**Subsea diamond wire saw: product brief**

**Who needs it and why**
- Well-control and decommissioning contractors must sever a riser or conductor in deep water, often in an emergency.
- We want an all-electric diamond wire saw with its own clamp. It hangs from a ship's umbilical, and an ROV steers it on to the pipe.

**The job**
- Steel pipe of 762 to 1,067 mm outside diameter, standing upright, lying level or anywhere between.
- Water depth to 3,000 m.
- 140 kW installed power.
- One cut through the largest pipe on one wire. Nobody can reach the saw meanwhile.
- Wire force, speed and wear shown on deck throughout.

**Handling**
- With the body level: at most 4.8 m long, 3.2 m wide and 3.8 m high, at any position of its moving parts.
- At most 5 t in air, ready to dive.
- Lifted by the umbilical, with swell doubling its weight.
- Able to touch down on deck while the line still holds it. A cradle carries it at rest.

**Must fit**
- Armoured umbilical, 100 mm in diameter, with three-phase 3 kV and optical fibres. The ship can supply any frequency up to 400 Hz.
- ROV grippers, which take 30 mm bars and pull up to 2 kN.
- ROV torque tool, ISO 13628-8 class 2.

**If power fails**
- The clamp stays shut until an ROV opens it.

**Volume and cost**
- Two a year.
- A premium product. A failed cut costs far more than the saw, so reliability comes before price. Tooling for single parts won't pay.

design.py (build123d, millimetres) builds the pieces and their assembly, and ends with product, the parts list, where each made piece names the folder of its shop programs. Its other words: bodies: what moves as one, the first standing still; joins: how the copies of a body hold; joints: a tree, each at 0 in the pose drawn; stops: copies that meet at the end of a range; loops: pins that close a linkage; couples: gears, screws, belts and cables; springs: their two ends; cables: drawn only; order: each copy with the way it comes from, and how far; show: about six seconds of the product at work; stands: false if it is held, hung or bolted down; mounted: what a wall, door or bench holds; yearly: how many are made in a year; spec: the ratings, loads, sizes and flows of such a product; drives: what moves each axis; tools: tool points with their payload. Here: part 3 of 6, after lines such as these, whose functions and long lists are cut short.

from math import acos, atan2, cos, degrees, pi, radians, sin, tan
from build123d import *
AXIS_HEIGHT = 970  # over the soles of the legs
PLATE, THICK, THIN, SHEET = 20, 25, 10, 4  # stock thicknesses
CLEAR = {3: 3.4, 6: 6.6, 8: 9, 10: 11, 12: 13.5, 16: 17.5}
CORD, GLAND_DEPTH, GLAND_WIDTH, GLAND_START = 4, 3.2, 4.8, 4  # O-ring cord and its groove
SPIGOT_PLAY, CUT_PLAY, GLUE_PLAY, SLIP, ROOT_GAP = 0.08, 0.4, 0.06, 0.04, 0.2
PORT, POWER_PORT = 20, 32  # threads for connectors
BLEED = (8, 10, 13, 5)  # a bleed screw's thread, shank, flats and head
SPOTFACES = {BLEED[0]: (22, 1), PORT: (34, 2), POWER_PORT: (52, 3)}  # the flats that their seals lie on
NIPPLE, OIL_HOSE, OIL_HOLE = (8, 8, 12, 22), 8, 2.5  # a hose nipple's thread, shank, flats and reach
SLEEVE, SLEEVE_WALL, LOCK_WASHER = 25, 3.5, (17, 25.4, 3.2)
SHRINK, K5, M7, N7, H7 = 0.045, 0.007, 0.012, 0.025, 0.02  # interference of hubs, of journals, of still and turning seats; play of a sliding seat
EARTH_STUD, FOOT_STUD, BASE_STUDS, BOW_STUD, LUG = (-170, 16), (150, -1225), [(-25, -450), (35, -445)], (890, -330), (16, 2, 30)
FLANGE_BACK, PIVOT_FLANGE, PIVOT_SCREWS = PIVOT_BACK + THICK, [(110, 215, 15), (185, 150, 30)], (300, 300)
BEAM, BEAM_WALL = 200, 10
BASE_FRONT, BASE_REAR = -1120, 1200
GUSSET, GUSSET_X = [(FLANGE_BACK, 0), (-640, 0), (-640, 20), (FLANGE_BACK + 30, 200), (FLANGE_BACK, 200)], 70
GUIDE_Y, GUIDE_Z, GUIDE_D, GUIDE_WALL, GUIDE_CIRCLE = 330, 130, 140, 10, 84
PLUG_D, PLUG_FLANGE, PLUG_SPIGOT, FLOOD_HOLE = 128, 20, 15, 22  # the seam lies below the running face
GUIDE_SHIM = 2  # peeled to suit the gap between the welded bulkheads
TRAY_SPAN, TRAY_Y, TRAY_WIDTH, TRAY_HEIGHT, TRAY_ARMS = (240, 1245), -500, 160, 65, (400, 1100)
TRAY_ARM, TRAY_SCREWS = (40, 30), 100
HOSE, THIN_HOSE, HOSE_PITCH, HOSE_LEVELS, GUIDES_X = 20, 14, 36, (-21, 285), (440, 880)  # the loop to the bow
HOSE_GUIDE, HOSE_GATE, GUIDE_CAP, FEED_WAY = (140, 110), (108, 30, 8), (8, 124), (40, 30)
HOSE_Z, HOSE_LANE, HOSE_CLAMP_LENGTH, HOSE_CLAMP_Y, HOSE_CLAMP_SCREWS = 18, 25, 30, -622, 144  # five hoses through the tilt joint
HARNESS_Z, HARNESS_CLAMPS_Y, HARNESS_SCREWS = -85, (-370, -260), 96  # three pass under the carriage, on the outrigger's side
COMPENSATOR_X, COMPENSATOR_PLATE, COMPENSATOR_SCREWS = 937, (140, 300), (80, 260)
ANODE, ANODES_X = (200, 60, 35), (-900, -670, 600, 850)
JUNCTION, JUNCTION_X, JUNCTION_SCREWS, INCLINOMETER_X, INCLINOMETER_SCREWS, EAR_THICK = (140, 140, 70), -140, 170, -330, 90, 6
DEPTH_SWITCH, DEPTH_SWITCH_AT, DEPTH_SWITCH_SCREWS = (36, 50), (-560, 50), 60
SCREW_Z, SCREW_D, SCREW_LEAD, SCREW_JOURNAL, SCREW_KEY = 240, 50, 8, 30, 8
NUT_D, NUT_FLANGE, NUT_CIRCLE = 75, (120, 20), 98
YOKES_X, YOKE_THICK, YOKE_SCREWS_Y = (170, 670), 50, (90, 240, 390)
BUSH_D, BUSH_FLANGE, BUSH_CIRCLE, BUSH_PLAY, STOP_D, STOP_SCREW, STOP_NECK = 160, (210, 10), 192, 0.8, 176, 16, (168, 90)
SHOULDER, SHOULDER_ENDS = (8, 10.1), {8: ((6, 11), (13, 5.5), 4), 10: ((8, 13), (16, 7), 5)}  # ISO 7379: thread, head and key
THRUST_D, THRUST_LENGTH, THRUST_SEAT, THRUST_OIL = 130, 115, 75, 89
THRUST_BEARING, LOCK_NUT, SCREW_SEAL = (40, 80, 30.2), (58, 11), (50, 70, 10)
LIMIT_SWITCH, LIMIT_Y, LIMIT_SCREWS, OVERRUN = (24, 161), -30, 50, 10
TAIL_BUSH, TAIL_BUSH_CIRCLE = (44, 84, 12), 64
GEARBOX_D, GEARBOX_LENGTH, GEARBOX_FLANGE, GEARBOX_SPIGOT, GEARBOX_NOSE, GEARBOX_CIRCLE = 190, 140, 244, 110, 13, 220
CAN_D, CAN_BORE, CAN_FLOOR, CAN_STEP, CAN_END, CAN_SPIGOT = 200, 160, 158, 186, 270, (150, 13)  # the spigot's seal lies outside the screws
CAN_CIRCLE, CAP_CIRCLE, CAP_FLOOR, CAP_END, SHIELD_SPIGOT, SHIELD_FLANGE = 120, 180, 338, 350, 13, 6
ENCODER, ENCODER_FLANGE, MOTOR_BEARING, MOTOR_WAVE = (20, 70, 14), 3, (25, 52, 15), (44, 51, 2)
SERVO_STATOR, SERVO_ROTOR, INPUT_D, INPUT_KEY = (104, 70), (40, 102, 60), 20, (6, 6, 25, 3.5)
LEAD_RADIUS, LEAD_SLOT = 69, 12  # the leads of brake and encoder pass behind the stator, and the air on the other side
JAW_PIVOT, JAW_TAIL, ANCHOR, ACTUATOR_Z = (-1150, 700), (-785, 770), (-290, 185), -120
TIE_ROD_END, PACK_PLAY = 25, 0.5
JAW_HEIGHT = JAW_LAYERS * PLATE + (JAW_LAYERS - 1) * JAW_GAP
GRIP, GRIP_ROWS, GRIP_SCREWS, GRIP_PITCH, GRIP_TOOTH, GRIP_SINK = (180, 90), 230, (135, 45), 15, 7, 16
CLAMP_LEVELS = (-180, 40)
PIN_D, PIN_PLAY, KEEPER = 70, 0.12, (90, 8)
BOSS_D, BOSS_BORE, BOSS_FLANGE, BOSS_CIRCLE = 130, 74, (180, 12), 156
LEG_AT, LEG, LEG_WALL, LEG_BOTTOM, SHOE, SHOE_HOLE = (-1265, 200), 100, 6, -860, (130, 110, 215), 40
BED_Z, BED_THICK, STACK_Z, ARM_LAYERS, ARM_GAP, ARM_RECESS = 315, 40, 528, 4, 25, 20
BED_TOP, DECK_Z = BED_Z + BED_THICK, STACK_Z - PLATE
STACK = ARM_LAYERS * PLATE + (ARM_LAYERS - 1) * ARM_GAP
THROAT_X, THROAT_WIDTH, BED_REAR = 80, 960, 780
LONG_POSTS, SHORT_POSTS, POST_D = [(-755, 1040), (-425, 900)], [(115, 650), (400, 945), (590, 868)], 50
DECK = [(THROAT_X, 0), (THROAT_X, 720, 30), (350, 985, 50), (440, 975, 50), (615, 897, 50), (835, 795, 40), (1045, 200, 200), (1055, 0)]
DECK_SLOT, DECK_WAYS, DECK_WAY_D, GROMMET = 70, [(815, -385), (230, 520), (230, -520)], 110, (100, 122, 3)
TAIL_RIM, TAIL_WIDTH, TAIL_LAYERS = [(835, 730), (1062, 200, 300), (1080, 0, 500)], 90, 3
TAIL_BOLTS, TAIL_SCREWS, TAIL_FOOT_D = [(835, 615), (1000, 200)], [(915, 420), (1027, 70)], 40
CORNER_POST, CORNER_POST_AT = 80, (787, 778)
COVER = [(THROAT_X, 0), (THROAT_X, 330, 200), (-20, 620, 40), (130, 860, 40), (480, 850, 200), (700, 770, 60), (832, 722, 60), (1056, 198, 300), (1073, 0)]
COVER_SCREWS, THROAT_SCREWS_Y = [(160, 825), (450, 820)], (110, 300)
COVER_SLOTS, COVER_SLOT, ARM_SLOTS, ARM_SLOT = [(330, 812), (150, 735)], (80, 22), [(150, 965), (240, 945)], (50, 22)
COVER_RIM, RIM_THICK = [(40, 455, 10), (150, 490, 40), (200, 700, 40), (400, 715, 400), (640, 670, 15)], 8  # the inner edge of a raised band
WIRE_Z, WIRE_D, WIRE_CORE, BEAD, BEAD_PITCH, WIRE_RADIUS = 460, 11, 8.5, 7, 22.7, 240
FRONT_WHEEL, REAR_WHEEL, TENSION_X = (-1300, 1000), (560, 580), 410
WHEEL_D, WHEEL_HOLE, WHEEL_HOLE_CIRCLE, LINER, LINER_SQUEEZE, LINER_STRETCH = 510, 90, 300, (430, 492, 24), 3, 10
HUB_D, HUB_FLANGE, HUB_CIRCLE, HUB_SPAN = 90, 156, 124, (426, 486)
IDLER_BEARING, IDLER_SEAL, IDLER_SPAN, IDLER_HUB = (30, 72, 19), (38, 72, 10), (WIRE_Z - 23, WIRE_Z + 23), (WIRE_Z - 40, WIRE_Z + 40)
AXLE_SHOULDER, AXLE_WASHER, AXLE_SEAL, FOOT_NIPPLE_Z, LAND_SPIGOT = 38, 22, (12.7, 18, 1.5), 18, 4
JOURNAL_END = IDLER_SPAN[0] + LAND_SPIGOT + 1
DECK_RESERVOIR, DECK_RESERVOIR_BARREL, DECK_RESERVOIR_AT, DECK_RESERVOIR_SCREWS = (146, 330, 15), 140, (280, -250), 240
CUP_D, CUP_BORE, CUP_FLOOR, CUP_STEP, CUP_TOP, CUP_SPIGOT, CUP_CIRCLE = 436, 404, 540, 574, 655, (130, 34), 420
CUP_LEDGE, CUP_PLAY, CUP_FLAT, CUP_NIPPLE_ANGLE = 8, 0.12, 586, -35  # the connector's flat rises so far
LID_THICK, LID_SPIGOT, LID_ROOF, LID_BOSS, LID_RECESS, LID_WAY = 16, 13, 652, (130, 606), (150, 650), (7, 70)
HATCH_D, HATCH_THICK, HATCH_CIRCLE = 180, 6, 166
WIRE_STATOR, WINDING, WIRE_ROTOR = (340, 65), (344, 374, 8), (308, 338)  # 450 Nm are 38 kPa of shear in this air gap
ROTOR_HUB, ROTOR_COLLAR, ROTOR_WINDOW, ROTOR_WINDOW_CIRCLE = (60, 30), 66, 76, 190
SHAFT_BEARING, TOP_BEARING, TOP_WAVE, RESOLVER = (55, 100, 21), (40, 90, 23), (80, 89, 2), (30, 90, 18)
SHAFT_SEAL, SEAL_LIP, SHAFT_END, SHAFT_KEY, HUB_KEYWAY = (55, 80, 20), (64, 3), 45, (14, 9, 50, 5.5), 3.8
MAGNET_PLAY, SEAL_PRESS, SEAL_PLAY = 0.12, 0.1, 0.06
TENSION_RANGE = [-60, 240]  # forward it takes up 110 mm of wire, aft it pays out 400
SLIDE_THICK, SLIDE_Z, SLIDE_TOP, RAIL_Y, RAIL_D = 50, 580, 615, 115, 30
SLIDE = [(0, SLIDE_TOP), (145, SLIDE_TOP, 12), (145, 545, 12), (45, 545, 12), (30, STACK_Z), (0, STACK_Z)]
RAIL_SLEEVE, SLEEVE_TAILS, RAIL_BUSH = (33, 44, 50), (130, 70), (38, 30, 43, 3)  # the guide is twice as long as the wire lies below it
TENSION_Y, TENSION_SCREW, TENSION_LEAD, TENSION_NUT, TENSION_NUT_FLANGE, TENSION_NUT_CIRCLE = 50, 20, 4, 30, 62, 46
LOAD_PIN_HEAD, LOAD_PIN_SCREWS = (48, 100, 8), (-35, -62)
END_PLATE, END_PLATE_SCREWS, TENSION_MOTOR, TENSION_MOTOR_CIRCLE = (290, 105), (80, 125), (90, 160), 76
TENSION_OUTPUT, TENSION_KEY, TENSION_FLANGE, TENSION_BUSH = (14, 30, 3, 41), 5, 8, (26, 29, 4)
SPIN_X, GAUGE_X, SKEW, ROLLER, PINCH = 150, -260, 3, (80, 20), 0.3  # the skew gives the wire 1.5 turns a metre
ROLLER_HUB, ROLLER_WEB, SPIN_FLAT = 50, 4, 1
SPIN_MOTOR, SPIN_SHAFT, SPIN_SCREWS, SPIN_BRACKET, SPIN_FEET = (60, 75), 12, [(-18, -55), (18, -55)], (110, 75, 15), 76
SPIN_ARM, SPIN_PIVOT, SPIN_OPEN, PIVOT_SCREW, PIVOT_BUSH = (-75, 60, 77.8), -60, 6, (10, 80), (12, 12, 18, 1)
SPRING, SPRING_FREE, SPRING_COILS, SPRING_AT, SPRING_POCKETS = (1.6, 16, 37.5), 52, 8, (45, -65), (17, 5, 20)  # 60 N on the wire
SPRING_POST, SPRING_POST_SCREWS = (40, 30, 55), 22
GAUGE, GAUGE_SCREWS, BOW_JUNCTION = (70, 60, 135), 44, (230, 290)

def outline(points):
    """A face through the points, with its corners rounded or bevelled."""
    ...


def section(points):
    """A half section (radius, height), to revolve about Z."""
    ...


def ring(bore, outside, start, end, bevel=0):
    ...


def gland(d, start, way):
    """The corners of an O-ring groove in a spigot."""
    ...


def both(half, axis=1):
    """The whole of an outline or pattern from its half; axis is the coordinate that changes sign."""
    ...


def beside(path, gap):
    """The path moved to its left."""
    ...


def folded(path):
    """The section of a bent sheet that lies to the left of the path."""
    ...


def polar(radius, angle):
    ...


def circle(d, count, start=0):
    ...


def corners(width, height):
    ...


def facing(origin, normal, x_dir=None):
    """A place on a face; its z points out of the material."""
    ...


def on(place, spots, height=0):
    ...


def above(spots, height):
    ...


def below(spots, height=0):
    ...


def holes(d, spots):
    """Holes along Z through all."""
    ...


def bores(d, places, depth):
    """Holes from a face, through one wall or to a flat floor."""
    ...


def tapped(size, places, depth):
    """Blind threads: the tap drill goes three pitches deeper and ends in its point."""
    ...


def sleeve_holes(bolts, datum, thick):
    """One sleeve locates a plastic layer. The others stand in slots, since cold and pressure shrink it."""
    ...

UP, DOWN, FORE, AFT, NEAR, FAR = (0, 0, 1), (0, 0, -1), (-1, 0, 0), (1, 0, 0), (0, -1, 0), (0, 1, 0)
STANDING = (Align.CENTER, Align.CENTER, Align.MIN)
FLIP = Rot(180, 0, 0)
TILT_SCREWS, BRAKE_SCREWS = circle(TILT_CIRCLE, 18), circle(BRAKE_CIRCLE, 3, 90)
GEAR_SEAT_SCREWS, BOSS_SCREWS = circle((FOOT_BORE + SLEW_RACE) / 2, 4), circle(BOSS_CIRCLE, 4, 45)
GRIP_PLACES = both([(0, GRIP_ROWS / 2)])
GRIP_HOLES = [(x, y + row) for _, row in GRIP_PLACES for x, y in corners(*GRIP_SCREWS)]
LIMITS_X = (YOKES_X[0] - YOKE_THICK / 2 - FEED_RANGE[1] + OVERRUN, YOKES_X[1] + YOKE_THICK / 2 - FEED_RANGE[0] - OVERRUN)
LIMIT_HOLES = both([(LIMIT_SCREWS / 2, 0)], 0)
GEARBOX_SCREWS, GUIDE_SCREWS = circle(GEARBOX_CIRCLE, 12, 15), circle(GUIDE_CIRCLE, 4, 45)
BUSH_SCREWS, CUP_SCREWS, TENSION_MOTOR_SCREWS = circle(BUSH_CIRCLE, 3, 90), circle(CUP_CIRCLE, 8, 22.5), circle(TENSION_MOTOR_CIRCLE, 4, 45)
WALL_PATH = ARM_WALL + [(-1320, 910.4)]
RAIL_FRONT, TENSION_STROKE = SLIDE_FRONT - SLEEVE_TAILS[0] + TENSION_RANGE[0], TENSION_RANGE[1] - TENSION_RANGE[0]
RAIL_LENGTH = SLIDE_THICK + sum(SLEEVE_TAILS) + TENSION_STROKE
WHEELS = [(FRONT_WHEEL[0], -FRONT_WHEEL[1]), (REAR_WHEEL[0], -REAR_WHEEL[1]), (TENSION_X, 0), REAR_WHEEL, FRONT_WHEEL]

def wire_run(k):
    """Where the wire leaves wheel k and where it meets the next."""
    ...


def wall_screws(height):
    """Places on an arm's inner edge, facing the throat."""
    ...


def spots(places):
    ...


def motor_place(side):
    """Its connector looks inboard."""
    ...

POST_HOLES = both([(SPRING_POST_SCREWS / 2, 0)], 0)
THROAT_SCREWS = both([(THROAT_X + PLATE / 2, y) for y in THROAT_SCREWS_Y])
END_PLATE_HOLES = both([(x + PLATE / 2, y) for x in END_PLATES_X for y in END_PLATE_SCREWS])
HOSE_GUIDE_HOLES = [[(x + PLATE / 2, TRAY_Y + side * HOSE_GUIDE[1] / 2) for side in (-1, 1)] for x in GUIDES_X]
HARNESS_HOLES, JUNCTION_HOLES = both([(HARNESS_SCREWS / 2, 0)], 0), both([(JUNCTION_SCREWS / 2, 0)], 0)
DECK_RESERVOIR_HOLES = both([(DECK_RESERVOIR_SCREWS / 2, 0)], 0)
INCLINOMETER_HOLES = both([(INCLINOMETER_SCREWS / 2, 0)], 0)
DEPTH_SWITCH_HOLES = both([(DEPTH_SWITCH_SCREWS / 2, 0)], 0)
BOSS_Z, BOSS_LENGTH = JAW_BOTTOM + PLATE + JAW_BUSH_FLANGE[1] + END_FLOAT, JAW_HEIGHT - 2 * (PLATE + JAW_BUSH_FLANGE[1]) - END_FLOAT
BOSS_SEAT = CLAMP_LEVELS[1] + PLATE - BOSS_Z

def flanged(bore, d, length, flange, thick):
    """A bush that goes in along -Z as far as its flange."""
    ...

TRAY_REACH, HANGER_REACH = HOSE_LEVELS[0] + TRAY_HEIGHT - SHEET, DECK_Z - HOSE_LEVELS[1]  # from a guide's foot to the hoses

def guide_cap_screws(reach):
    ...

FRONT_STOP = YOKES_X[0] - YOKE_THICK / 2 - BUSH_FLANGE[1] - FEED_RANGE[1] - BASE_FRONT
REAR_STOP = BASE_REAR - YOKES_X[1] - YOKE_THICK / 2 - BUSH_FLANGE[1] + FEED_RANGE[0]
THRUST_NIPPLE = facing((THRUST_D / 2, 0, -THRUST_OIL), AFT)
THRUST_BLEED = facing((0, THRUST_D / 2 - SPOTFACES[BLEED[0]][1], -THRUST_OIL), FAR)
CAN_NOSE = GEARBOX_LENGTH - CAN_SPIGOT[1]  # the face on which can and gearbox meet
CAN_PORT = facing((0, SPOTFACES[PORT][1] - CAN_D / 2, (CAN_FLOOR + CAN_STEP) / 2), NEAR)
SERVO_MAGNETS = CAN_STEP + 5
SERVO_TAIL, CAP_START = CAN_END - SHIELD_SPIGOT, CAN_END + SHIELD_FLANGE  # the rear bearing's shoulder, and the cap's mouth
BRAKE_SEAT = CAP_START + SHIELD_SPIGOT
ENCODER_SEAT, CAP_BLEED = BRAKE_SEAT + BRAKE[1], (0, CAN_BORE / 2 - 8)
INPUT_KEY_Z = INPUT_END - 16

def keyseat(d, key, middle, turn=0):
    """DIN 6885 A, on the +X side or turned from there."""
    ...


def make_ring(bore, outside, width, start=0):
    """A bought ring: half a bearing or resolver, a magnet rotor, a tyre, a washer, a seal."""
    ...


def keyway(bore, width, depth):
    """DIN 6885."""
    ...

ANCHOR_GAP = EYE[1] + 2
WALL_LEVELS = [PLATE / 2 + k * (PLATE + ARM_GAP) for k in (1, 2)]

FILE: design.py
def make_arm_wall():
    with BuildPart() as wall:
        extrude(folded(WALL_PATH), STACK)
        bores(CLEAR[8], [place * Pos(0, 0, SHEET) for z in WALL_LEVELS for place in wall_screws(z)], SHEET)
    return wall.part


def make_throat_wall():
    with BuildPart() as wall:
        Box(THROAT_WIDTH, STACK, PLATE, align=(Align.CENTER, Align.MIN, Align.MIN))
        tapped(8, [facing((y, z, PLATE / 2), way) for _, y in THROAT_SCREWS for z, way in ((0, NEAR), (STACK, FAR))], 20)
    return wall.part


def make_motor_deck():
    with BuildPart() as deck:
        extrude(outline(both(DECK)), PLATE)
        with BuildSketch():
            with Locations((TENSION_X + sum(TENSION_RANGE) / 2 + 8, 0)):
                RectangleRounded(TENSION_STROKE + SLIDE_THICK + 26, DECK_SLOT, 12)
        extrude(amount=PLATE, mode=Mode.SUBTRACT)
        holes(CUP_SPIGOT[0] + CUT_PLAY, both([REAR_WHEEL]))
        holes(CLEAR[8], [spot for side in (-1, 1) for spot in spots(on(motor_place(side), CUP_SCREWS))])
        holes(DECK_WAY_D, DECK_WAYS)
        holes(CLEAR[16], both(SHORT_POSTS + [CORNER_POST_AT]))
        holes(CLEAR[8], THROAT_SCREWS + END_PLATE_HOLES + HOSE_GUIDE_HOLES[1] + spots(on(Pos(*DECK_RESERVOIR_AT), DECK_RESERVOIR_HOLES)))
        holes(12, both(TAIL_BOLTS))
        holes(8, [(BOW_JUNCTION[0] + x, BOW_JUNCTION[1] + y) for x, y in JUNCTION_HOLES] + [BOW_STUD])
    return deck.part


def make_deck_compensator():
    """It lies along X on a foot. 2.5 litres are 183 of stroke in its 132 bore, which leaves 117 for the piston and the closed spring."""
    d, length, flange = DECK_RESERVOIR
    with BuildPart() as reservoir:
        with Locations((0, 0, d / 2 + 2)):
            Cylinder(DECK_RESERVOIR_BARREL / 2, length, rotation=(0, 90, 0))
            with GridLocations(length - flange, 0, 2, 1):
                Cylinder(d / 2, flange, rotation=(0, 90, 0))
        Box(length, 60, 25, align=STANDING)
        bores(8, below(DECK_RESERVOIR_HOLES), 18)
    return reservoir.part


def make_grommet():
    bore, flange, lip = GROMMET
    with BuildPart() as grommet:
        revolve(ring(bore, flange, -lip, PLATE + lip, 1), Axis.Z)
        revolve(ring(DECK_WAY_D, 2 * flange, 0, PLATE), Axis.Z, mode=Mode.SUBTRACT)
    return grommet.part


def tail_band(recess):
    rim = TAIL_RIM + [(x, -y, *rest) for x, y, *rest in TAIL_RIM[-2::-1]]
    return outline(beside(rim, -recess) + beside(rim, -TAIL_WIDTH)[::-1])


def make_tail_plate():
    with BuildPart() as plate:
        extrude(tail_band(0), PLATE)
        holes(CLEAR[12], both(TAIL_BOLTS))
        holes(8, both(TAIL_SCREWS))
    return plate.part


def make_tail_spacer():
    with BuildPart() as spacer:
        extrude(tail_band(ARM_RECESS), ARM_GAP)
        sleeve_holes(both(TAIL_BOLTS), TAIL_BOLTS[1], ARM_GAP)
    return spacer.part


def make_sleeve(bore, d, length):
    with BuildPart() as sleeve:
        revolve(ring(bore, d, 0, length, 0.5), Axis.Z)
    return sleeve.part


def make_tail_foot():
    return make_sleeve(CLEAR[12], TAIL_FOOT_D, PLATE + ARM_GAP)


def cover_openings():
    """What goes through both the cover and its rim."""
    with BuildSketch(mode=Mode.PRIVATE) as slots:
        with Locations(*both(COVER_SLOTS[:1])):
            SlotOverall(*COVER_SLOT)
        with Locations(*both(COVER_SLOTS[1:])):
            SlotOverall(*COVER_SLOT, rotation=90)
    extrude(slots.sketch, RIM_THICK, mode=Mode.SUBTRACT)
    holes(30, both(SHORT_POSTS[:1]))
    holes(CLEAR[8], both(COVER_SCREWS))


def make_top_cover():
    with BuildPart() as cover:
        extrude(outline(both(COVER)), SHEET)
        cover_openings()
        holes(24, both(TAIL_BOLTS))
        holes(CLEAR[8], both(TAIL_SCREWS) + THROAT_SCREWS)
    return cover.part


def make_cover_rim():
    with BuildPart() as rim:
        extrude(outline(COVER_RIM + COVER[5:1:-1]), RIM_THICK)
        cover_openings()
    return rim.part


# Wire and wheels

def make_diamond_wire():
    """The loop as it lies on its wheels."""
    runs = [wire_run(k) for k in range(len(WHEELS))]
    start, end = runs[-1]
    count = int(((end - start).length - 2 * WIRE_RADIUS) / BEAD_PITCH)
    with BuildPart() as wire:
        with BuildLine() as path:
            for (a, b), (c, _) in zip(runs, runs[1:] + runs[:1]):
                Line(a, b)
                TangentArc(b, c, tangent=b - a)
        with BuildSketch(Plane(runs[0][0], x_dir=UP, z_dir=runs[0][1] - runs[0][0])):
            Circle(WIRE_D / 2)
        sweep(path=path.wire())
        with Locations(*[Plane.XZ * Pos(start.X, 0, (k - count / 2) * BEAD_PITCH) for k in range(count)]):
            add(make_ring(WIRE_CORE, 2 * WIRE_D, BEAD_PITCH - BEAD), mode=Mode.SUBTRACT)
    return wire.part


def make_wheel_half():
    """Z = 0 is the outer face."""
    with BuildPart() as half:
        Cylinder(WHEEL_D / 2, PLATE - LINER[2] / 2, align=STANDING)
        Cylinder(LINER[0] / 2, PLATE, align=STANDING)
        holes(HUB_D, [(0, 0)])
        holes(CLEAR[10], circle(HUB_CIRCLE, 6))
        holes(WHEEL_HOLE, circle(WHEEL_HOLE_CIRCLE, 6, 30))
    return half.part


def make_wheel_liner():
    """As moulded: the wheel stretches it, and its halves squeeze it."""
    bore, outside, width = LINER
    with BuildPart() as liner:
        with BuildSketch(Plane.XZ):
            with Locations((outside / 2, 0)):
                Rectangle((outside - bore + LINER_STRETCH) / 2, width + LINER_SQUEEZE, align=(Align.MAX, Align.CENTER))
            with Locations((WIRE_RADIUS + WIRE_D, 0)):
                SlotCenterToCenter(2 * WIRE_D, WIRE_D, mode=Mode.SUBTRACT)
        revolve(axis=Axis.Z)
    return liner.part


def hub_outside(span):
    (bottom, top), seat, spigot = span, WIRE_Z - PLATE, (HUB_D - SPIGOT_PLAY) / 2
    return [(HUB_FLANGE / 2, bottom, -1), (HUB_FLANGE / 2, seat, -0.5), (spigot, seat), (spigot, top, -1)]

def make_idler_hub():
    """The deck's compensator fills it through the axle, so that its two seals bear only 0.3 bar, from the inside."""
    (bottom, top), r, width = IDLER_HUB, (IDLER_BEARING[1] - N7) / 2, IDLER_BEARING[2]
    low, high = IDLER_SPAN[0] + width, IDLER_SPAN[1] - width
    with BuildPart() as hub:
        revolve(section([*hub_outside(IDLER_HUB), (r, top, -0.5), (r, high), (r - 3, high), (r - 3, low), (r, low), (r, bottom, -0.5)]), Axis.Z)
        holes(10, circle(HUB_CIRCLE, 6))
    return hub.part


def make_drive_hub():
    with BuildPart() as hub:
        revolve(section([*hub_outside(HUB_SPAN), (SHAFT_END / 2, HUB_SPAN[1], -0.8), (SHAFT_END / 2, HUB_SPAN[0], -0.5)]), Axis.Z)
        holes(10, circle(HUB_CIRCLE, 6))
        Box(SHAFT_END + 2 * HUB_KEYWAY, SHAFT_KEY[0], HUB_SPAN[1], align=STANDING, mode=Mode.SUBTRACT)  # two keyways
    return hub.part


def axle_end():
    """The journal and shoulder that an idler runs on."""
    top, journal = IDLER_SPAN[1], IDLER_BEARING[0] / 2
    return [(0, JOURNAL_END), (journal, JOURNAL_END, -1), (journal, top), (AXLE_SHOULDER / 2, top, -0.5)]


def seal_land(length):
    """What an idler's lower seal runs on. Its spigot centres it in the bearing that it clamps."""
    bore, land, spigot, end = CLEAR[12] / 2, AXLE_SHOULDER / 2, (IDLER_BEARING[0] - SLIP) / 2, length + LAND_SPIGOT
    return section([(bore, 0, -0.5), (land, 0, -0.5), (land, length, -0.5), (spigot, length), (spigot, end, -0.5), (bore, end, -0.5)])


def make_axle():
    collar = IDLER_HUB[1] + 5
    with BuildPart() as axle:
        revolve(section([*axle_end(), (AXLE_SHOULDER / 2, collar), (POST_D / 2 - 1, collar, -1), (POST_D / 2 - 1, STACK_Z, -1), (0, STACK_Z)]), Axis.Z)
        tapped(16, above([(0, 0)], STACK_Z), 29)
        tapped(12, below([(0, 0)], JOURNAL_END), 19)
    return axle.part


def make_bearing_sleeve():
    return make_sleeve(IDLER_BEARING[0] + 0.2, AXLE_SHOULDER, IDLER_SPAN[1] - IDLER_SPAN[0] - 2 * IDLER_BEARING[2])


FOOT_NIPPLE, OIL_GAP = facing((AXLE_SHOULDER / 2, 0, FOOT_NIPPLE_Z), AFT), 4  # the oil enters a hub so far from a bearing


def make_axle_foot():
    """Oil rises round the screw's shank, which an O-ring seals, and leaves between the hub's lower seal and its bearing."""
    length = IDLER_SPAN[0] - BED_TOP
    with BuildPart() as foot:
        revolve(seal_land(length), Axis.Z)
        bores(12 + 2 * GLAND_DEPTH, below([(0, 0)]), GLAND_WIDTH + 0.5)
        bores(NIPPLE[0], [FOOT_NIPPLE], AXLE_SHOULDER / 2)
        bores(OIL_HOLE, [facing((AXLE_SHOULDER / 2, 0, length - OIL_GAP), AFT)], AXLE_SHOULDER / 2)
    return foot.part


def make_axle_washer():
    with BuildPart() as washer:
        revolve(seal_land(AXLE_WASHER), Axis.Z)
    return washer.part


# Wire motors

# Wheel load 9.5 kN: 17 kN on the roller bearing (4,900 h) and 7.3 kN on the ball bearing (2,800 h), at 1,150 rpm
CUP_PORT = facing((CUP_D / 2 - SPOTFACES[POWER_PORT][1], 0, (CUP_FLOOR + CUP_STEP) / 2), AFT)
CUP_NIPPLE = Rot(0, 0, CUP_NIPPLE_ANGLE) * facing((CUP_D / 2, 0, CUP_PORT.position.Z), AFT)
CUP_NOSE, LID_TOP = STACK_Z - CUP_SPIGOT[1], CUP_TOP + LID_THICK
WIRE_TAIL = LID_BOSS[1] + 2  # the upper bearing's shoulder
RESOLVER_SEAT = WIRE_TAIL + TOP_BEARING[2] + TOP_WAVE[2] + 6
KEY_Z, HATCH_SCREWS = sum(HUB_SPAN) / 2, circle(HATCH_CIRCLE, 6, 30)


def make_motor_cup():
    """The seal goes in from the inside, so that the oil holds it against its lip."""
    spigot, recess, (_, seat, width), (lip, thick) = CUP_SPIGOT[0] / 2, (SHAFT_SEAL[1] - SEAL_PRESS) / 2, SHAFT_BEARING, SEAL_LIP
    with BuildPart() as cup:
        revolve(section([(lip / 2, CUP_NOSE, -0.5), (spigot, CUP_NOSE, -1), (spigot, STACK_Z), (CUP_D / 2, STACK_Z), (CUP_D / 2, CUP_TOP),
                         (CUP_BORE / 2, CUP_TOP, -1), (CUP_BORE / 2, CUP_STEP), (CUP_BORE / 2 - CUP_LEDGE, CUP_STEP), (CUP_BORE / 2 - CUP_LEDGE, CUP_FLOOR),
                         ((seat - M7) / 2, CUP_FLOOR, -0.5), ((seat - M7) / 2, CUP_FLOOR - width), (recess, CUP_FLOOR - width, -1),
                         (recess, CUP_NOSE + thick), (lip / 2, CUP_NOSE + thick)]), Axis.Z)
        tapped(8, above(CUP_SCREWS, CUP_TOP) + below(CUP_SCREWS, STACK_Z), 22)
        with Locations((CUP_PORT.position.X, 0, CUP_FLAT)):
            Box(THIN, CUP_D, CUP_FLAT - STACK_Z, align=(Align.MIN, Align.CENTER, Align.MAX), mode=Mode.SUBTRACT)
        bores(POWER_PORT, [CUP_PORT], 30)
        bores(NIPPLE[0], [CUP_NIPPLE], 30)
    return cup.part


def make_motor_lid():
    """It slides over the upper bearing, against a wave washer; the resolver goes in afterwards, from above."""
    spigot, nose, (boss, foot), (recess, floor) = CUP_BORE - CUP_PLAY, CUP_TOP - LID_SPIGOT, LID_BOSS, LID_RECESS
    seat, sensor, bore, roof = (TOP_BEARING[1] + H7) / 2, (RESOLVER[1] + GLUE_PLAY) / 2, TOP_WAVE[0] / 2 - 1, WIRE_TAIL + TOP_BEARING[2] + TOP_WAVE[2]
    with BuildPart() as lid:
        revolve(section([(recess / 2, LID_TOP, -1), (CUP_D / 2, LID_TOP), (CUP_D / 2, CUP_TOP), (spigot / 2, CUP_TOP),
                         *gland(spigot, CUP_TOP - GLAND_START, -1), (spigot / 2, nose, -1), (CUP_BORE / 2 - CUP_LEDGE, nose),
                         (CUP_BORE / 2 - CUP_LEDGE, LID_ROOF), (HATCH_D / 2, LID_ROOF), (HATCH_D / 2, nose), (boss / 2, nose), (boss / 2, foot),
                         (seat, foot, -1), (seat, roof), (bore, roof), (bore, RESOLVER_SEAT), (sensor, RESOLVER_SEAT), (sensor, floor, -0.5),
                         (recess / 2, floor)]), Axis.Z)
        holes(CLEAR[8], CUP_SCREWS)
        holes(LID_WAY[0], [(LID_WAY[1], 0)])  # the resolver's lead and the air pass
        tapped(6, above(HATCH_SCREWS, LID_TOP), 13)
    return lid.part


def make_resolver_cover():
    spigot, nose, top = LID_RECESS[0] - SPIGOT_PLAY, LID_TOP - LID_SPIGOT, LID_TOP + HATCH_THICK
    with BuildPart() as cover:
        revolve(section([(0, top), (HATCH_D / 2, top, -1), (HATCH_D / 2, LID_TOP, -0.5), (spigot / 2, LID_TOP), *gland(spigot, LID_TOP - GLAND_START, -1),
                         (spigot / 2, nose, -1), (0, nose)]), Axis.Z)
        holes(CLEAR[6], HATCH_SCREWS)
        holes(BLEED[0], [(0, 0)])
    return cover.part


def make_motor_shaft(stock=0):
    """The roller bearing passes over the seal's land without scoring it."""
    plug, land, journal, seat, tail, sensor = (d / 2 + stock for d in (SHAFT_END - SLIP, SHAFT_SEAL[0] - SEAL_PLAY, SHAFT_BEARING[0] + K5, ROTOR_HUB[0] + 0.08,
                                                                       TOP_BEARING[0] + K5, RESOLVER[0] - GLUE_PLAY))
    (bottom, top), step, neck, end = HUB_SPAN, CUP_STEP + ROTOR_HUB[1], WIRE_TAIL + TOP_BEARING[2], RESOLVER_SEAT + RESOLVER[2]
    rise = CUP_FLOOR - SHAFT_BEARING[2] - 1
    with BuildPart() as shaft:
        revolve(section([(0, bottom + 1), (plug, bottom + 1, -1), (plug, top), (land, top, -1), (land, rise - 10 * stock), (journal, rise), (journal, CUP_FLOOR),
                         (ROTOR_COLLAR / 2, CUP_FLOOR), (ROTOR_COLLAR / 2, CUP_STEP), (seat, CUP_STEP), (seat, step, -1), (25, step), (25, WIRE_TAIL),
                         (tail, WIRE_TAIL), (tail, neck, -0.5), (18, neck), (18, RESOLVER_SEAT), (sensor, RESOLVER_SEAT), (sensor, end, -0.5), (0, end)]), Axis.Z)
        for turn in (0, 180):
            keyseat(SHAFT_END, SHAFT_KEY, KEY_Z, turn)
        tapped(16, below([(0, 0)], bottom + 1), 30)
    return shaft.part


def make_key(width, height, length):
    with BuildPart() as key:
        with BuildSketch():
            SlotOverall(length, width, rotation=90)
        extrude(amount=height)
    return key.part


ROTOR_CLAMPS = circle(WIRE_ROTOR[0] - 60, 6, 30)  # hold the hub while its windows are milled


def make_rotor_hub():
    with BuildPart() as hub:
        revolve(ring(ROTOR_HUB[0], WIRE_ROTOR[0] - MAGNET_PLAY, 0, ROTOR_HUB[1], 0.5), Axis.Z)
        holes(ROTOR_WINDOW, circle(ROTOR_WINDOW_CIRCLE, 6))
        holes(CLEAR[6], ROTOR_CLAMPS)
    return hub.part


def make_wire_stator():
    """Its socket lies under the rotor, and is reached through the bore."""
    (bore, iron), (inner, outer, overhang) = WIRE_STATOR, WINDING
    with BuildPart() as stator:
        revolve(ring(bore, CUP_BORE - CUP_PLAY, 0, iron), Axis.Z)
        revolve(ring(inner, outer, -overhang, iron + overhang), Axis.Z)
        with Locations((inner / 2 + 2, 0, CUP_FLOOR + 2 - CUP_STEP)):
            Box(34, 40, 24, align=(Align.MAX, Align.CENTER, Align.MIN))
        with Locations((CUP_BORE / 2, 0, 0)):
            Box(2 * (CUP_LEDGE + 4), LEAD_SLOT, 4 * iron, mode=Mode.SUBTRACT)
    return stator.part


# Tensioner, spin rollers and wear gauge

# The loop's own stretch, 18 mm of the slide at 7.5 kN, is the spring behind the self-locking screw
NUT_SCREWS, PIN_TOP = circle(TENSION_NUT_CIRCLE, 4, 45), SLIDE_TOP + 15


def make_tension_slide():
    top = lambda y: facing((y, SLIDE_TOP, SLIDE_THICK / 2), FAR)
    with BuildPart() as slide:
        extrude(outline(both(SLIDE, 0)), SLIDE_THICK)
        holes(RAIL_SLEEVE[1], both([(RAIL_Y, SLIDE_Z)], 0))
        holes(TENSION_NUT + 0.5, [(TENSION_Y, SLIDE_Z)])
        holes(6, [(TENSION_Y + y, SLIDE_Z + z) for y, z in NUT_SCREWS])
        bores(AXLE_SHOULDER + SLIP, [top(0)], SLIDE_TOP - STACK_Z)
        tapped(8, [top(y) for y in LOAD_PIN_SCREWS], 20)
    return slide.part


SLEEVE_ENDS = (RAIL_BUSH[3] - SLEEVE_TAILS[0] - SLIDE_THICK, SLEEVE_TAILS[1] - RAIL_BUSH[3])  # from the slide's rear face


def make_rail_sleeve():
    """It is pressed through the slide as far as its shoulder, and has a bush in each end."""
    (bore, seat, d), (front, rear), (bush, depth, *_) = RAIL_SLEEVE, SLEEVE_ENDS, RAIL_BUSH
    tight, tail = (seat + 0.08) / 2, (seat - 0.5) / 2
    with BuildPart() as sleeve:
        revolve(section([(bush / 2, front, -0.5), (tail, front, -0.5), (tail, -SLIDE_THICK - 1), (tight, -SLIDE_THICK), (tight, 0), (d / 2, 0),
                         (d / 2, rear, -1), (bush / 2, rear, -0.5), (bush / 2, rear - depth - 1), (bore / 2, rear - depth - 1),
                         (bore / 2, front + depth + 1), (bush / 2, front + depth + 1)]), Axis.Z)
    return sleeve.part


def make_rail_bush():
    d, *rest = RAIL_BUSH
    with BuildPart() as bush:
        revolve(flanged(RAIL_D + 0.15, d + 0.08, *rest), Axis.Z)
    return bush.part


def make_tension_rail():
    with BuildPart() as rail:
        Cylinder(RAIL_D / 2, RAIL_LENGTH, align=STANDING)
        tapped(10, above([(0, 0)], RAIL_LENGTH) + below([(0, 0)]), 20)
    return rail.part


def make_end_plate():
    width, height = END_PLATE
    with BuildPart() as plate:
        extrude(outline(both([(width / 2, STACK_Z), (width / 2, STACK_Z + height, 20)], 0)), PLATE)
        holes(CLEAR[10], both([(RAIL_Y, SLIDE_Z)], 0))
        holes(TENSION_BUSH[0], [(TENSION_Y, SLIDE_Z)])
        holes(CLEAR[6], [(TENSION_Y + y, SLIDE_Z + z) for y, z in TENSION_MOTOR_SCREWS])
        tapped(8, [facing((side * y, STACK_Z, PLATE / 2), NEAR) for y in END_PLATE_SCREWS for side in (-1, 1)], 18)
    return plate.part


def make_tension_screw():
    """Tr20 x 4, bought with its ends turned and its key fitted; Z runs aft from the gear motor's face."""
    (d, _, start, _), front = TENSION_OUTPUT, -RAIL_LENGTH - 2 * PLATE
    shoulder = front + PLATE + TENSION_BUSH[2] + 0.2
    with BuildPart() as screw:
        revolve(section([(0, front), (d / 2, front, -1), (d / 2, shoulder), (TENSION_SCREW / 2, shoulder), (TENSION_SCREW / 2, start), (d / 2, start),
                         (d / 2, start + 30, -1), (0, start + 30)]), Axis.Z)
        with Locations((0, 0, start + 3)):
            Box(d / 2 + 2, TENSION_KEY, 22, align=(Align.MIN, Align.CENTER, Align.MIN))
    return screw.part


def make_tension_bush():
    with BuildPart() as bush:
        revolve(flanged(TENSION_OUTPUT[0] + 0.1, TENSION_BUSH[0] + 0.06, PLATE, *TENSION_BUSH[1:]), Axis.Z)
    return bush.part


def make_tension_output():
    with BuildPart() as shaft:
        revolve(ring(*TENSION_OUTPUT), Axis.Z)
        keyway(TENSION_OUTPUT[0], TENSION_KEY, 2.3)
    return shaft.part


def make_tension_nut():
    with BuildPart() as nut:
        revolve(flanged(TENSION_SCREW + 0.2, TENSION_NUT, 45, TENSION_NUT_FLANGE, TENSION_FLANGE), Axis.Z)
        holes(CLEAR[6], NUT_SCREWS)
    return nut.part


def make_load_pin():
    """The tension wheel's axle: it reads the wire's pull ahead of all friction in slide and screw. Its head clocks it."""
    width, length, thick = LOAD_PIN_HEAD
    with BuildPart() as pin:
        revolve(section([*axle_end(), (AXLE_SHOULDER / 2, SLIDE_TOP), (12, SLIDE_TOP), (12, SLIDE_TOP + 22), (0, SLIDE_TOP + 22)]), Axis.Z)
        with Locations((0, width / 2, SLIDE_TOP)):
            Box(width, length, thick, align=(Align.CENTER, Align.MAX, Align.MIN))
        holes(CLEAR[8], [(0, y) for y in LOAD_PIN_SCREWS])
        bores(12, below([(0, 0)], JOURNAL_END), 20)
        for z, radius in ((PIN_TOP, 12), (IDLER_SPAN[1] + OIL_GAP, AXLE_SHOULDER / 2)):  # the oil's way from its hose into the hub
            bores(OIL_HOLE, [facing((radius, 0, z), AFT)], radius)
        bores(2 * OIL_HOLE, above([(0, 0)], PIN_TOP + 2), PIN_TOP - IDLER_SPAN[1])
    return pin.part


def make_tension_motor():
    (_, d, start, end), lip = TENSION_OUTPUT, TENSION_SCREW / 2 + 0.5
    with BuildPart() as motor:
        revolve(section([(lip, 0), (TENSION_MOTOR[0] / 2, 0), (TENSION_MOTOR[0] / 2, TENSION_MOTOR[1], -3), (0, TENSION_MOTOR[1]),
                         (0, end + 0.1), (d / 2 + 0.1, end + 0.1), (d / 2 + 0.1, start - 0.1), (lip, start - 0.1)]), Axis.Z)
        bores(6, below(TENSION_MOTOR_SCREWS), 14)
    return motor.part


def make_spin_motor():
    """Z = 0 is the middle of its roller."""
    side, length = SPIN_MOTOR
    with BuildPart() as motor:
        with Locations((0, 0, -ROLLER[1] / 2 - 5 - length)):
            Box(side, side, length, align=STANDING)
        chamfer(motor.edges().filter_by(Axis.Z), 4)
        bores(SPIN_SHAFT + 0.1, above([(0, 0)], 0), 45)
        bores(6, [facing((x, side / 2, z), FAR) for x, z in SPIN_SCREWS], 14)
    return motor.part


SPIN_END = ROLLER[1] / 2 - ROLLER_WEB


def flatted(play):
    """The spin shaft's end, from its shoulder up."""
    with BuildSketch(Plane.XY.offset(-ROLLER[1] / 2 - 1)) as end:
        Circle((SPIN_SHAFT + play) / 2)
        split(bisect_by=Plane.YZ.offset((SPIN_SHAFT + play) / 2 - SPIN_FLAT), keep=Keep.BOTTOM)
    return end.sketch


def make_spin_shaft():
    with BuildPart() as shaft:
        revolve(ring(0, SPIN_SHAFT, -44, -ROLLER[1] / 2 - 1), Axis.Z)
        extrude(flatted(0), ROLLER[1] + 1 - ROLLER_WEB, dir=UP)
        bores(6, above([(0, 0)], SPIN_END), 12)
    return shaft.part


def make_spin_hub():
    with BuildPart() as hub:
        revolve(ring(CLEAR[6], ROLLER_HUB, -ROLLER[1] / 2, ROLLER[1] / 2), Axis.Z)
        extrude(flatted(SLIP), ROLLER[1] + 1 - ROLLER_WEB, dir=UP, mode=Mode.SUBTRACT)
    return hub.part


def make_spin_roller():
    return make_ring(ROLLER_HUB, ROLLER[0], ROLLER[1], -ROLLER[1] / 2)


def make_spin_bracket():
    """Y is up, from the wire."""
    (width, height, thick), foot = SPIN_BRACKET, BED_TOP - WIRE_Z
    with BuildPart() as bracket:
        extrude(outline(both([(width / 2, foot), (width / 2, foot + height, 12)], 0)), thick)
        holes(CLEAR[6], spots(on(Rot(0, 0, -SKEW), SPIN_SCREWS)))
        tapped(8, [facing((side * SPIN_FEET / 2, foot, thick / 2), NEAR) for side in (-1, 1)], 18)
    return bracket.part


ARM_FOOT = BED_TOP - WIRE_Z + PIVOT_BUSH[3]


def make_spin_arm():
    """It carries the inner roller, which its spring presses on the wire as the tyres wear. Y is up, from the wire."""
    start, end, height = SPIN_ARM
    with BuildPart() as arm:
        extrude(outline([(start, ARM_FOOT), (end, ARM_FOOT), (end, ARM_FOOT + height, 12), (start, ARM_FOOT + height)]), PLATE)
        holes(CLEAR[6], spots(on(Rot(0, 0, -SKEW), SPIN_SCREWS)))
        bores(PIVOT_BUSH[0], [facing((SPIN_PIVOT, ARM_FOOT, PLATE / 2), NEAR)], height)
        bores(SPRING_POCKETS[0], below([SPRING_AT]), SPRING_POCKETS[1])
    return arm.part


def make_pivot_bush():
    with BuildPart() as bush:
        d, length, flange, thick = PIVOT_BUSH
        revolve(ring(PIVOT_SCREW[0] + 0.06, d + 0.04, -length, 0), Axis.Z)
        revolve(ring(PIVOT_SCREW[0] + 0.06, flange, 0, thick), Axis.Z)
    return bush.part


def make_spring_post():
    with BuildPart() as post:
        Box(*SPRING_POST, align=STANDING)
        bores(SPRING_POCKETS[0], [facing((0, -SPRING_POST[1] / 2, WIRE_Z - BED_TOP + SPRING_AT[1]), NEAR)], SPRING_POCKETS[2])
        tapped(8, below(POST_HOLES), 18)
    return post.part


def make_spin_spring():
    wire, d, fitted = SPRING
    with BuildPart() as spring:
        revolve(ring(d - 2 * wire, d, 0, fitted), Axis.Z)
    return spring.part


def make_wear_gauge():
    with BuildPart() as gauge:
        Box(*GAUGE, align=STANDING)
        with Locations((0, 0, WIRE_Z - BED_TOP - 12)):
            Box(GAUGE[0], 24, GAUGE[2], align=STANDING, mode=Mode.SUBTRACT)
        bores(8, below(both([(GAUGE_SCREWS / 2, 0)], 0)), 24)
    return gauge.part


# Standard parts

def hex_socket(across, top, depth):
    with BuildSketch(Plane.XY.offset(top)) as socket:
        RegularPolygon(across / 2, 6, major_radius=False)
    extrude(socket.sketch, -depth, mode=Mode.SUBTRACT)


def make_cap_screw(size, length):
    head, key = {3: (5.5, 2.5), 6: (10, 5), 8: (13, 6), 10: (16, 8), 12: (18, 10), 16: (24, 14)}[size]
    with BuildPart() as screw:
        revolve(section([(0, -length), (size / 2, -length), (size / 2, 0), (head / 2, 0), (head / 2, size), (0, size)]), Axis.Z)
        hex_socket(key, size, size / 2)
    return screw.part


def make_button_screw(size, length):
    head, height, key = {6: (10.5, 3.3, 4), 8: (14, 4.4, 5)}[size]
    with BuildPart() as screw:
        revolve(section([(0, -length), (size / 2, -length), (size / 2, 0), (head / 2, 0), (head / 2, height / 4), (head / 4, height), (0, height)]), Axis.Z)
        hex_socket(key, height, height / 2)
    return screw.part


def make_set_screw(size, length):
    with BuildPart() as screw:
        revolve(section([(0, -length), (size / 2, -length, -1), (size / 2, 0), (0, 0)]), Axis.Z)
        hex_socket(size / 2, 0, size / 2)
    return screw.part


def make_shoulder_screw(d, length):
    """ISO 7379; Z = 0 is the shoulder's face."""
    (size, reach), (head, height), key = SHOULDER_ENDS[d]
    with BuildPart() as screw:
        revolve(section([(0, -reach), (size / 2, -reach), (size / 2, 0), (d / 2, 0), (d / 2, length), (head / 2, length), (head / 2, length + height),
                         (0, length + height)]), Axis.Z)
        hex_socket(key, length + height, 3)
    return screw.part


def make_tie_rod():
    """DIN 976 M16."""
    with BuildPart() as rod:
        revolve(ring(0, 16, -TIE_ROD_END, JAW_HEIGHT + TIE_ROD_END, 1.5), Axis.Z)
    return rod.part


def make_jaw_nut():
    with BuildPart() as nut:
        with BuildSketch():
            RegularPolygon(12, 6, major_radius=False)
        extrude(amount=14.8)
        Cylinder(11.3, 19.6, align=STANDING)
        holes(16, [(0, 0)])
    return nut.part


def make_o_ring(bore):
    with BuildPart() as seal:
        Torus((bore + CORD) / 2, CORD / 2)
    return seal.part


# Where each copy goes, on which body, and at which step. Screws without a lock washer or lock nut are set with thread locker.

PLACES, BODIES, JOINS = {}, {"frame": []}, []
HANG = Pos(0, 0, AXIS_HEIGHT)


def point(x, y=0, z=0):
    return [round(v, 2) for v in Vector(x, y, z) + HANG.position]


def out_of(place):
    return [round(v, 6) for v in place.z_axis.direction]


def across(x):
    """For a plate drawn in (y, z), from x aft."""
    return Location(Plane.YZ.offset(x))


def along(y):
    """For a plate drawn in (x, z), from y toward the frame."""
    return Location(Plane.XZ.offset(-y))


def level(side, z, thick):
    """For a plate drawn in (x, y) on the far side; the near one is turned over."""
    return Pos(0, 0, z) if side > 0 else Pos(0, 0, z + thick) * FLIP


def upright(x, y, z, angle):
    return facing((x, y, z), (*polar(1, angle), 0), (*polar(1, angle + 90), 0))


def copy(piece, place, body):
    PLACES.setdefault(piece, []).append(HANG * place)
    name = f"{piece}-{len(PLACES[piece])}"
    BODIES.setdefault(body, []).append(name)
    return name


def step(steps, names, way, travel):
    steps.append({"put": names, "from": list(way), "travel": travel})
    return names


def put(steps, piece, place, body, way=None, travel=400):
    return step(steps, [copy(piece, place, body)], way or out_of(place), travel)[0]


def unit(steps, parts, place, way=None, travel=150):
    """The parts of one bought unit, as {piece: body}."""
    return step(steps, [copy(piece, place, body) for piece, body in parts.items()], way or out_of(place), travel)


def screws(steps, size, length, places, body, kind="Screw", beyond=10):
    return step(steps, [copy(f"{kind} M{size}x{length}", place, body) for place in places], out_of(places[0]), length + beyond)


def nest(steps, name, inner, way, travel=400):
    steps.append({"group": name, "steps": inner})
    step(steps, ["@" + name], way, travel)


def join(kind, first, *others):
    JOINS.extend([first, other, kind] for other in others)


def o_ring(steps, bore, place, body):
    steps.append({"put": [copy(f"O-ring {bore}x{CORD}", place, body)], "in_place": "opened"})


def seal(steps, d, mouth, way, body):
    """The O-ring on a spigot of diameter d, whose shoulder lies at mouth."""
    o_ring(steps, d - 7, mouth * Pos(0, 0, way * (GLAND_START + GLAND_WIDTH / 2)), body)


def bleed(steps, place, body):
    put(steps, "Bleed screw", place, body, travel=BLEED[1] + 2)


def nipple(steps, place, body):
    """Its thread is set with sealant."""
    put(steps, "Oil nipple", place, body, travel=NIPPLE[1] + 2)


def keeper(steps, end, length, body):
    """A plate on a shaft's end, with its screw locked."""
    put(steps, "Keeper", end, body, travel=40)
    put(steps, "Lock washer", end * Pos(0, 0, KEEPER[1]), body, travel=20)
    screws(steps, 16, length, [end * Pos(0, 0, KEEPER[1] + LOCK_WASHER[2])], body)


def earth(steps, place, length, body):
    put(steps, "Earth lug", place, body, travel=30)
    screws(steps, 8, length, [place * Pos(0, 0, LUG[1])], body)


def pinned(steps, piece, x, y, z, length, body):
    """An upright pin with a keeper at each end."""
    put(steps, piece, Pos(x, y, z), body, UP, length + 20)
    for end in (Pos(x, y, z + length), Pos(x, y, z) * FLIP):
        keeper(steps, end, 35, body)


def ball_bearing(steps, name, place, fixed, turning, way):
    return unit(steps, {f"{name} outer": fixed, f"{name} inner": turning}, place, way)


def weld_base(steps):
    new = lambda piece, place, way=None, travel=400: put(steps, piece, place, "base", way, travel)
    spine = new("Spine", facing((BASE_FRONT, 0, -BEAM / 2), AFT, FAR))
    front = new("Front bulkhead", across(BASE_FRONT - THICK), FORE)
    outrigger = new("Outrigger", facing((0, -BEAM / 2, -BEAM / 2), NEAR, AFT))
    join("weld", spine, front, outrigger, new("Rear bulkhead", across(BASE_REAR)), new("Compensator plate", Pos(COMPENSATOR_X, 0, -BEAM - THIN), DOWN))
    join("weld", spine, *[new("Tray arm", facing((x, -BEAM / 2, -TRAY_HEIGHT - TRAY_ARM[1] / 2), NEAR, AFT)) for x in TRAY_ARMS])
    for side in (1, -1):
        pad = new("Anchor pad", facing((ANCHOR[0], side * BEAM / 2, -BEAM / 2), (0, side, 0), AFT))
        join("weld", spine, pad)
        for z in (ACTUATOR_Z - ANCHOR_GAP / 2 - PLATE, ACTUATOR_Z + ANCHOR_GAP / 2):
            join("weld", pad, new("Anchor lug", Pos(ANCHOR[0], side * ANCHOR[1], z) * Rot(0, 0, 90 - 90 * side), (0, side, 0)))

    flange = new("Outrigger flange", along(FLANGE_BACK))
    join("weld", outrigger, flange)
    for x in (GUSSET_X, -GUSSET_X - THIN):
        join("weld", new("Outrigger gusset", across(x), UP), outrigger, flange)

    lower, upper = (new("Clamp plate", Pos(0, 0, z), FORE) for z in CLAMP_LEVELS)
    seats = [new("Seat plate", place * Pos(0, 0, -PLATE), FORE) for place in SEATS]
    for clamp_plate in (lower, upper):
        join("weld", clamp_plate, front, *seats)
    for side in (1, -1):
        x, y = LEG_AT[0], side * LEG_AT[1]
        leg = new("Leg", Pos(x, y, LEG_BOTTOM), DOWN)
        join("weld", leg, lower, new("Leg gusset", along(y + THIN / 2), DOWN),
             new("Leg shoe", facing((x + LEG / 2 + THIN, y, LEG_BOTTOM - SHOE[1] / 2), FORE, FAR), DOWN))


def grip(steps, place, body):
    """Two rows, so that the clamp holds the saw square to the pipe."""
    step(steps, [copy("Grip plate", row, body) for row in on(place, GRIP_PLACES)], out_of(place), 60)
    screws(steps, 12, 25, on(place, GRIP_HOLES, THICK - GRIP_SINK), body)


def hose_clamp(steps, piece, place, span):
    """Its upper half goes on when the hoses lie in the lower one."""
    for half in (place, place * Pos(0, 0, 2 * HOSE_Z) * FLIP):
        put(steps, piece, half, "base", out_of(place), 40)
    screws(steps, 8, 45, on(place, both([(span / 2, 0)], 0), 2 * HOSE_Z), "base")


def hose_guide(steps, piece, place, reach, body):
    out = out_of(place * facing((0, 0, 0), FAR))
    put(steps, piece, place, body, out)
    put(steps, "Guide cap", place * facing((0, reach + HOSE_GATE[1] / 2, PLATE / 2), FAR, AFT), body, travel=40)
    screws(steps, 6, 20, [place * spot * Pos(0, 0, GUIDE_CAP[0]) for spot in guide_cap_screws(reach)], body)


def fit_base(steps):
    for side, name in SIDES:
        built, spot = [], Pos(JAW_PIVOT[0], side * JAW_PIVOT[1], BOSS_Z)
        boss = put(built, "Pivot boss", spot, "base")
        join("press", boss, *[put(built, "Jaw bush", spot * end, "base", travel=80) for end in (Pos(0, 0, BOSS_LENGTH), FLIP)])
        nest(steps, f"{name} boss", built, UP)
        screws(steps, 10, 30, on(spot, BOSS_SCREWS, BOSS_SEAT + BOSS_FLANGE[1]), "base")
    for place in SEATS:
        grip(steps, place, "base")
    under = Pos(COMPENSATOR_X, 0, -BEAM - THIN)
    put(steps, "Compensator", under, "base", DOWN)
    screws(steps, 10, 25, on(under, corners(*COMPENSATOR_SCREWS), THIN), "base")
    for side in (1, -1):
        places = [facing((x, side * BEAM / 2, -BEAM / 2), (0, side, 0), AFT) for x in ANODES_X]
        step(steps, [copy("Anode", place, "base") for place in places], (0, side, 0), 60)
        screws(steps, 10, 45, [place * Pos(0, 0, ANODE[2]) for place in places], "base")
    put(steps, "Junction box", Pos(JUNCTION_X, 0), "base")
    screws(steps, 8, 16, on(Pos(JUNCTION_X, 0), JUNCTION_HOLES, EAR_THICK), "base")
    put(steps, "Inclinometer", Pos(INCLINOMETER_X, 0), "base")
    screws(steps, 8, 16, on(Pos(INCLINOMETER_X, 0), INCLINOMETER_HOLES, EAR_THICK), "base")
    put(steps, "Depth switch", Pos(*DEPTH_SWITCH_AT), "base")
    screws(steps, 8, 16, on(Pos(*DEPTH_SWITCH_AT), DEPTH_SWITCH_HOLES, EAR_THICK), "base")
    for x in LIMITS_X:
        put(steps, "Limit switch", Pos(x, LIMIT_Y), "base")
        screws(steps, 8, 16, on(Pos(x, LIMIT_Y), LIMIT_HOLES, EAR_THICK), "base")
    for place in BASE_EARTH:
        earth(steps, place, 12, "base")
    hose_clamp(steps, "Hose clamp", Pos(0, HOSE_CLAMP_Y), HOSE_CLAMP_SCREWS)
    for y in HARNESS_CLAMPS_Y:
        hose_clamp(steps, "Harness clamp", facing((-BEAM / 2, y, HARNESS_Z), FORE, UP), HARNESS_SCREWS)
    put(steps, "Hose tray", facing((TRAY_SPAN[0], TRAY_Y, -TRAY_HEIGHT), AFT, FAR), "base", UP)
    hose_guide(steps, "Tray guide", Pos(0, TRAY_Y, SHEET - TRAY_HEIGHT) * across(GUIDES_X[0]), TRAY_REACH, "base")
    screws(steps, 8, 16, below(HOSE_GUIDE_HOLES[0], -TRAY_HEIGHT), "base")
    screws(steps, 8, 20, above([(x, TRAY_Y + side * TRAY_SCREWS / 2) for x in TRAY_ARMS for side in (-1, 1)], SHEET - TRAY_HEIGHT), "base", "Button screw")

def servo_drive(steps, axis, place, output, longer=0):
    """Gearbox and oil-filled motor; the tilt's has a longer can, shaft, stator and rotor than the feed's. Its leads are plugged before the cap goes on."""
    drive, can_steps, rotor_steps, shield_steps = [], [], [], []
    rotor, back, fore, lift = f"{axis.lower()} rotor", out_of(place), out_of(place * FLIP), lambda z: place * Pos(0, 0, z)
    rear, sized = lambda z=0: lift(z + longer), lambda piece: f"Long {piece.lower()}" if longer else piece
    unit(drive, {f"{axis} gearbox": "base", f"{axis} output": output, f"{axis} input": rotor}, place)
    if axis == "Feed":  # its spigot shuts the thrust housing
        seal(drive, GEARBOX_SPIGOT, place, -1, "base")
    can = put(can_steps, sized("Drive can"), place, "base")
    seal(can_steps, CAN_SPIGOT[0], lift(CAN_NOSE), 1, "base")
    put(can_steps, "Connector", place * CAN_PORT, "base", travel=40)
    nest(drive, f"{axis} can", can_steps, back)
    screws(drive, 8, 45, on(place, circle(CAN_CIRCLE, 4, 45), CAN_FLOOR), "base")
    join("glue", can, put(drive, sized("Servo stator"), lift(CAN_STEP) * Rot(0, 0, -90), "base"))
    shaft = put(rotor_steps, sized("Drive shaft"), place, rotor)
    join("press", shaft, put(rotor_steps, sized("Servo rotor"), lift(SERVO_MAGNETS), rotor))
    for z, way in ((CAN_FLOOR - MOTOR_BEARING[2], fore), (SERVO_TAIL + longer, back)):
        join("press", shaft, ball_bearing(rotor_steps, "Motor bearing", lift(z), "base", rotor, way)[1])
    put(rotor_steps, "Input key", place * facing((INPUT_D / 2 - INPUT_KEY[3], 0, INPUT_KEY_Z), AFT, FAR), rotor, travel=20)
    nest(drive, f"{axis} rotor", rotor_steps, back)
    put(shield_steps, "End shield", rear(), "base")
    seal(shield_steps, CAN_BORE, rear(CAN_END), -1, "base")
    seal(shield_steps, CAN_BORE, rear(CAP_START), 1, "base")
    put(shield_steps, "Motor wave washer", rear(SERVO_TAIL + MOTOR_BEARING[2]), "base", fore, 40)
    nest(drive, f"{axis} shield", shield_steps, back)
    join("press", shaft, unit(drive, {"Brake": "base", "Brake hub": rotor}, rear(BRAKE_SEAT))[1])
    join("glue", shaft, unit(drive, {"Encoder stator": "base", "Encoder rotor": rotor}, rear(ENCODER_SEAT))[1])
    screws(drive, 6, 50, on(rear(), BRAKE_SCREWS, ENCODER_SEAT + ENCODER_FLANGE), "base")
    cap = facing(rear().position, back, Vector(UP).cross(Vector(back)))  # its bleed screw is at the top
    put(drive, "Drive cap", cap, "base")
    screws(drive, 8, 100, on(rear(), circle(CAP_CIRCLE, 6), CAP_END), "base")
    bleed(drive, cap * Pos(*CAP_BLEED, CAP_END), "base")
    nest(steps, f"{axis} drive", drive, back, 140)


def fit_feed(steps):
    carriage, sides = [], (GUIDE_Y, -GUIDE_Y)
    ahead = lambda x, y, way=AFT: facing((x, y, GUIDE_Z), way, FAR)
    for x, way in zip(YOKES_X, (FORE, AFT)):
        yoke_steps = []
        put(yoke_steps, "Yoke", across(x - YOKE_THICK / 2), "bow")
        for y in sides:
            place = facing((x + way[0] * YOKE_THICK / 2, y, GUIDE_Z), way, (0, way[0], 0))
            put(yoke_steps, "Guide bush", place, "bow")
            step(yoke_steps, [copy("Shoulder screw", spot, "bow") for spot in on(place, BUSH_SCREWS)], way, 30)
        nest(carriage, f"yoke at {x}", yoke_steps, AFT, 800)
        for y in sides if way == FORE else ():
            guide = []
            tube = put(guide, "Guide tube", ahead(BASE_FRONT + PLUG_FLANGE, y), "base")
            for x_end, inward, outward in ((BASE_FRONT, AFT, FORE), (BASE_REAR - GUIDE_SHIM, FORE, AFT)):
                join("weld", tube, put(guide, "Guide plug", ahead(x_end, y, inward), "base", outward))
            nest(carriage, f"guide at {y}", guide, FORE, 1200)
    for y in sides:
        put(carriage, "Guide shim", ahead(BASE_REAR - GUIDE_SHIM, y), "base", travel=40)
        for piece, x, length, way in (("Front stop", BASE_FRONT, FRONT_STOP, FORE), ("Rear stop", BASE_REAR - REAR_STOP, REAR_STOP, AFT)):
            put(carriage, piece, ahead(x, y), "base", way)
            screws(carriage, 8, STOP_SCREW, [Pos(x + length / 2, y, GUIDE_Z + GUIDE_D / 2 + STOP_SCREW)], "base", "Set screw")
    nest(steps, "carriage", carriage, UP, 500)
    for x, way in ((BASE_FRONT - THICK, FORE), (BASE_REAR + THICK, AFT)):
        screws(steps, 16, 50, [spot for y in sides for spot in on(ahead(x, y, way), GUIDE_SCREWS)], "base")
    front, nut = (facing((x, 0, SCREW_Z), way, FAR) for x, way in ((BASE_FRONT - THICK, FORE), (YOKES_X[1] + YOKE_THICK / 2, AFT)))
    put(steps, "Screw bush", front, "base", travel=60)
    screws(steps, 8, 30, on(front, circle(TAIL_BUSH_CIRCLE, 4, 45), TAIL_BUSH[2]), "base")
    screw, _ = step(steps, [copy("Feed screw", FEED_DRIVE, "feed screw"), copy("Feed nut", nut, "bow")], AFT, 2500)
    screws(steps, 10, 50, on(nut, circle(NUT_CIRCLE, 4, 45), NUT_FLANGE[1]), "bow")
    housing = []
    join("press", put(housing, "Thrust housing", FEED_DRIVE, "base"), put(housing, "Screw seal", FEED_DRIVE * Pos(0, 0, 2 - THRUST_LENGTH), "base", FORE, 30))
    nest(steps, "thrust housing", housing, AFT)
    seat = FEED_DRIVE * Pos(0, 0, THRUST_BEARING[2] - THRUST_SEAT)
    join("press", screw, ball_bearing(steps, "Thrust bearing", FEED_DRIVE * Pos(0, 0, -THRUST_SEAT), "base", "feed screw", AFT)[1])
    put(steps, "Lock nut", seat, "feed screw")
    put(steps, "Thrust ring", seat, "base")
    nipple(steps, FEED_DRIVE * THRUST_NIPPLE, "base")
    bleed(steps, FEED_DRIVE * THRUST_BLEED, "base")
    servo_drive(steps, "Feed", FEED_DRIVE, "feed screw")
    screws(steps, 12, 60, on(FEED_DRIVE, GEARBOX_SCREWS, PLATE), "base", beyond=CAP_END)


def thrust(side):
    """The way in which an actuator pushes."""
    return [round(v, 6) for v in Vector(JAW_TAIL[0] - ANCHOR[0], side * (JAW_TAIL[1] - ANCHOR[1])).normalized()]


def on_actuator(side, spot=ANCHOR):
    return facing((spot[0], side * spot[1], ACTUATOR_Z), UP, thrust(side))
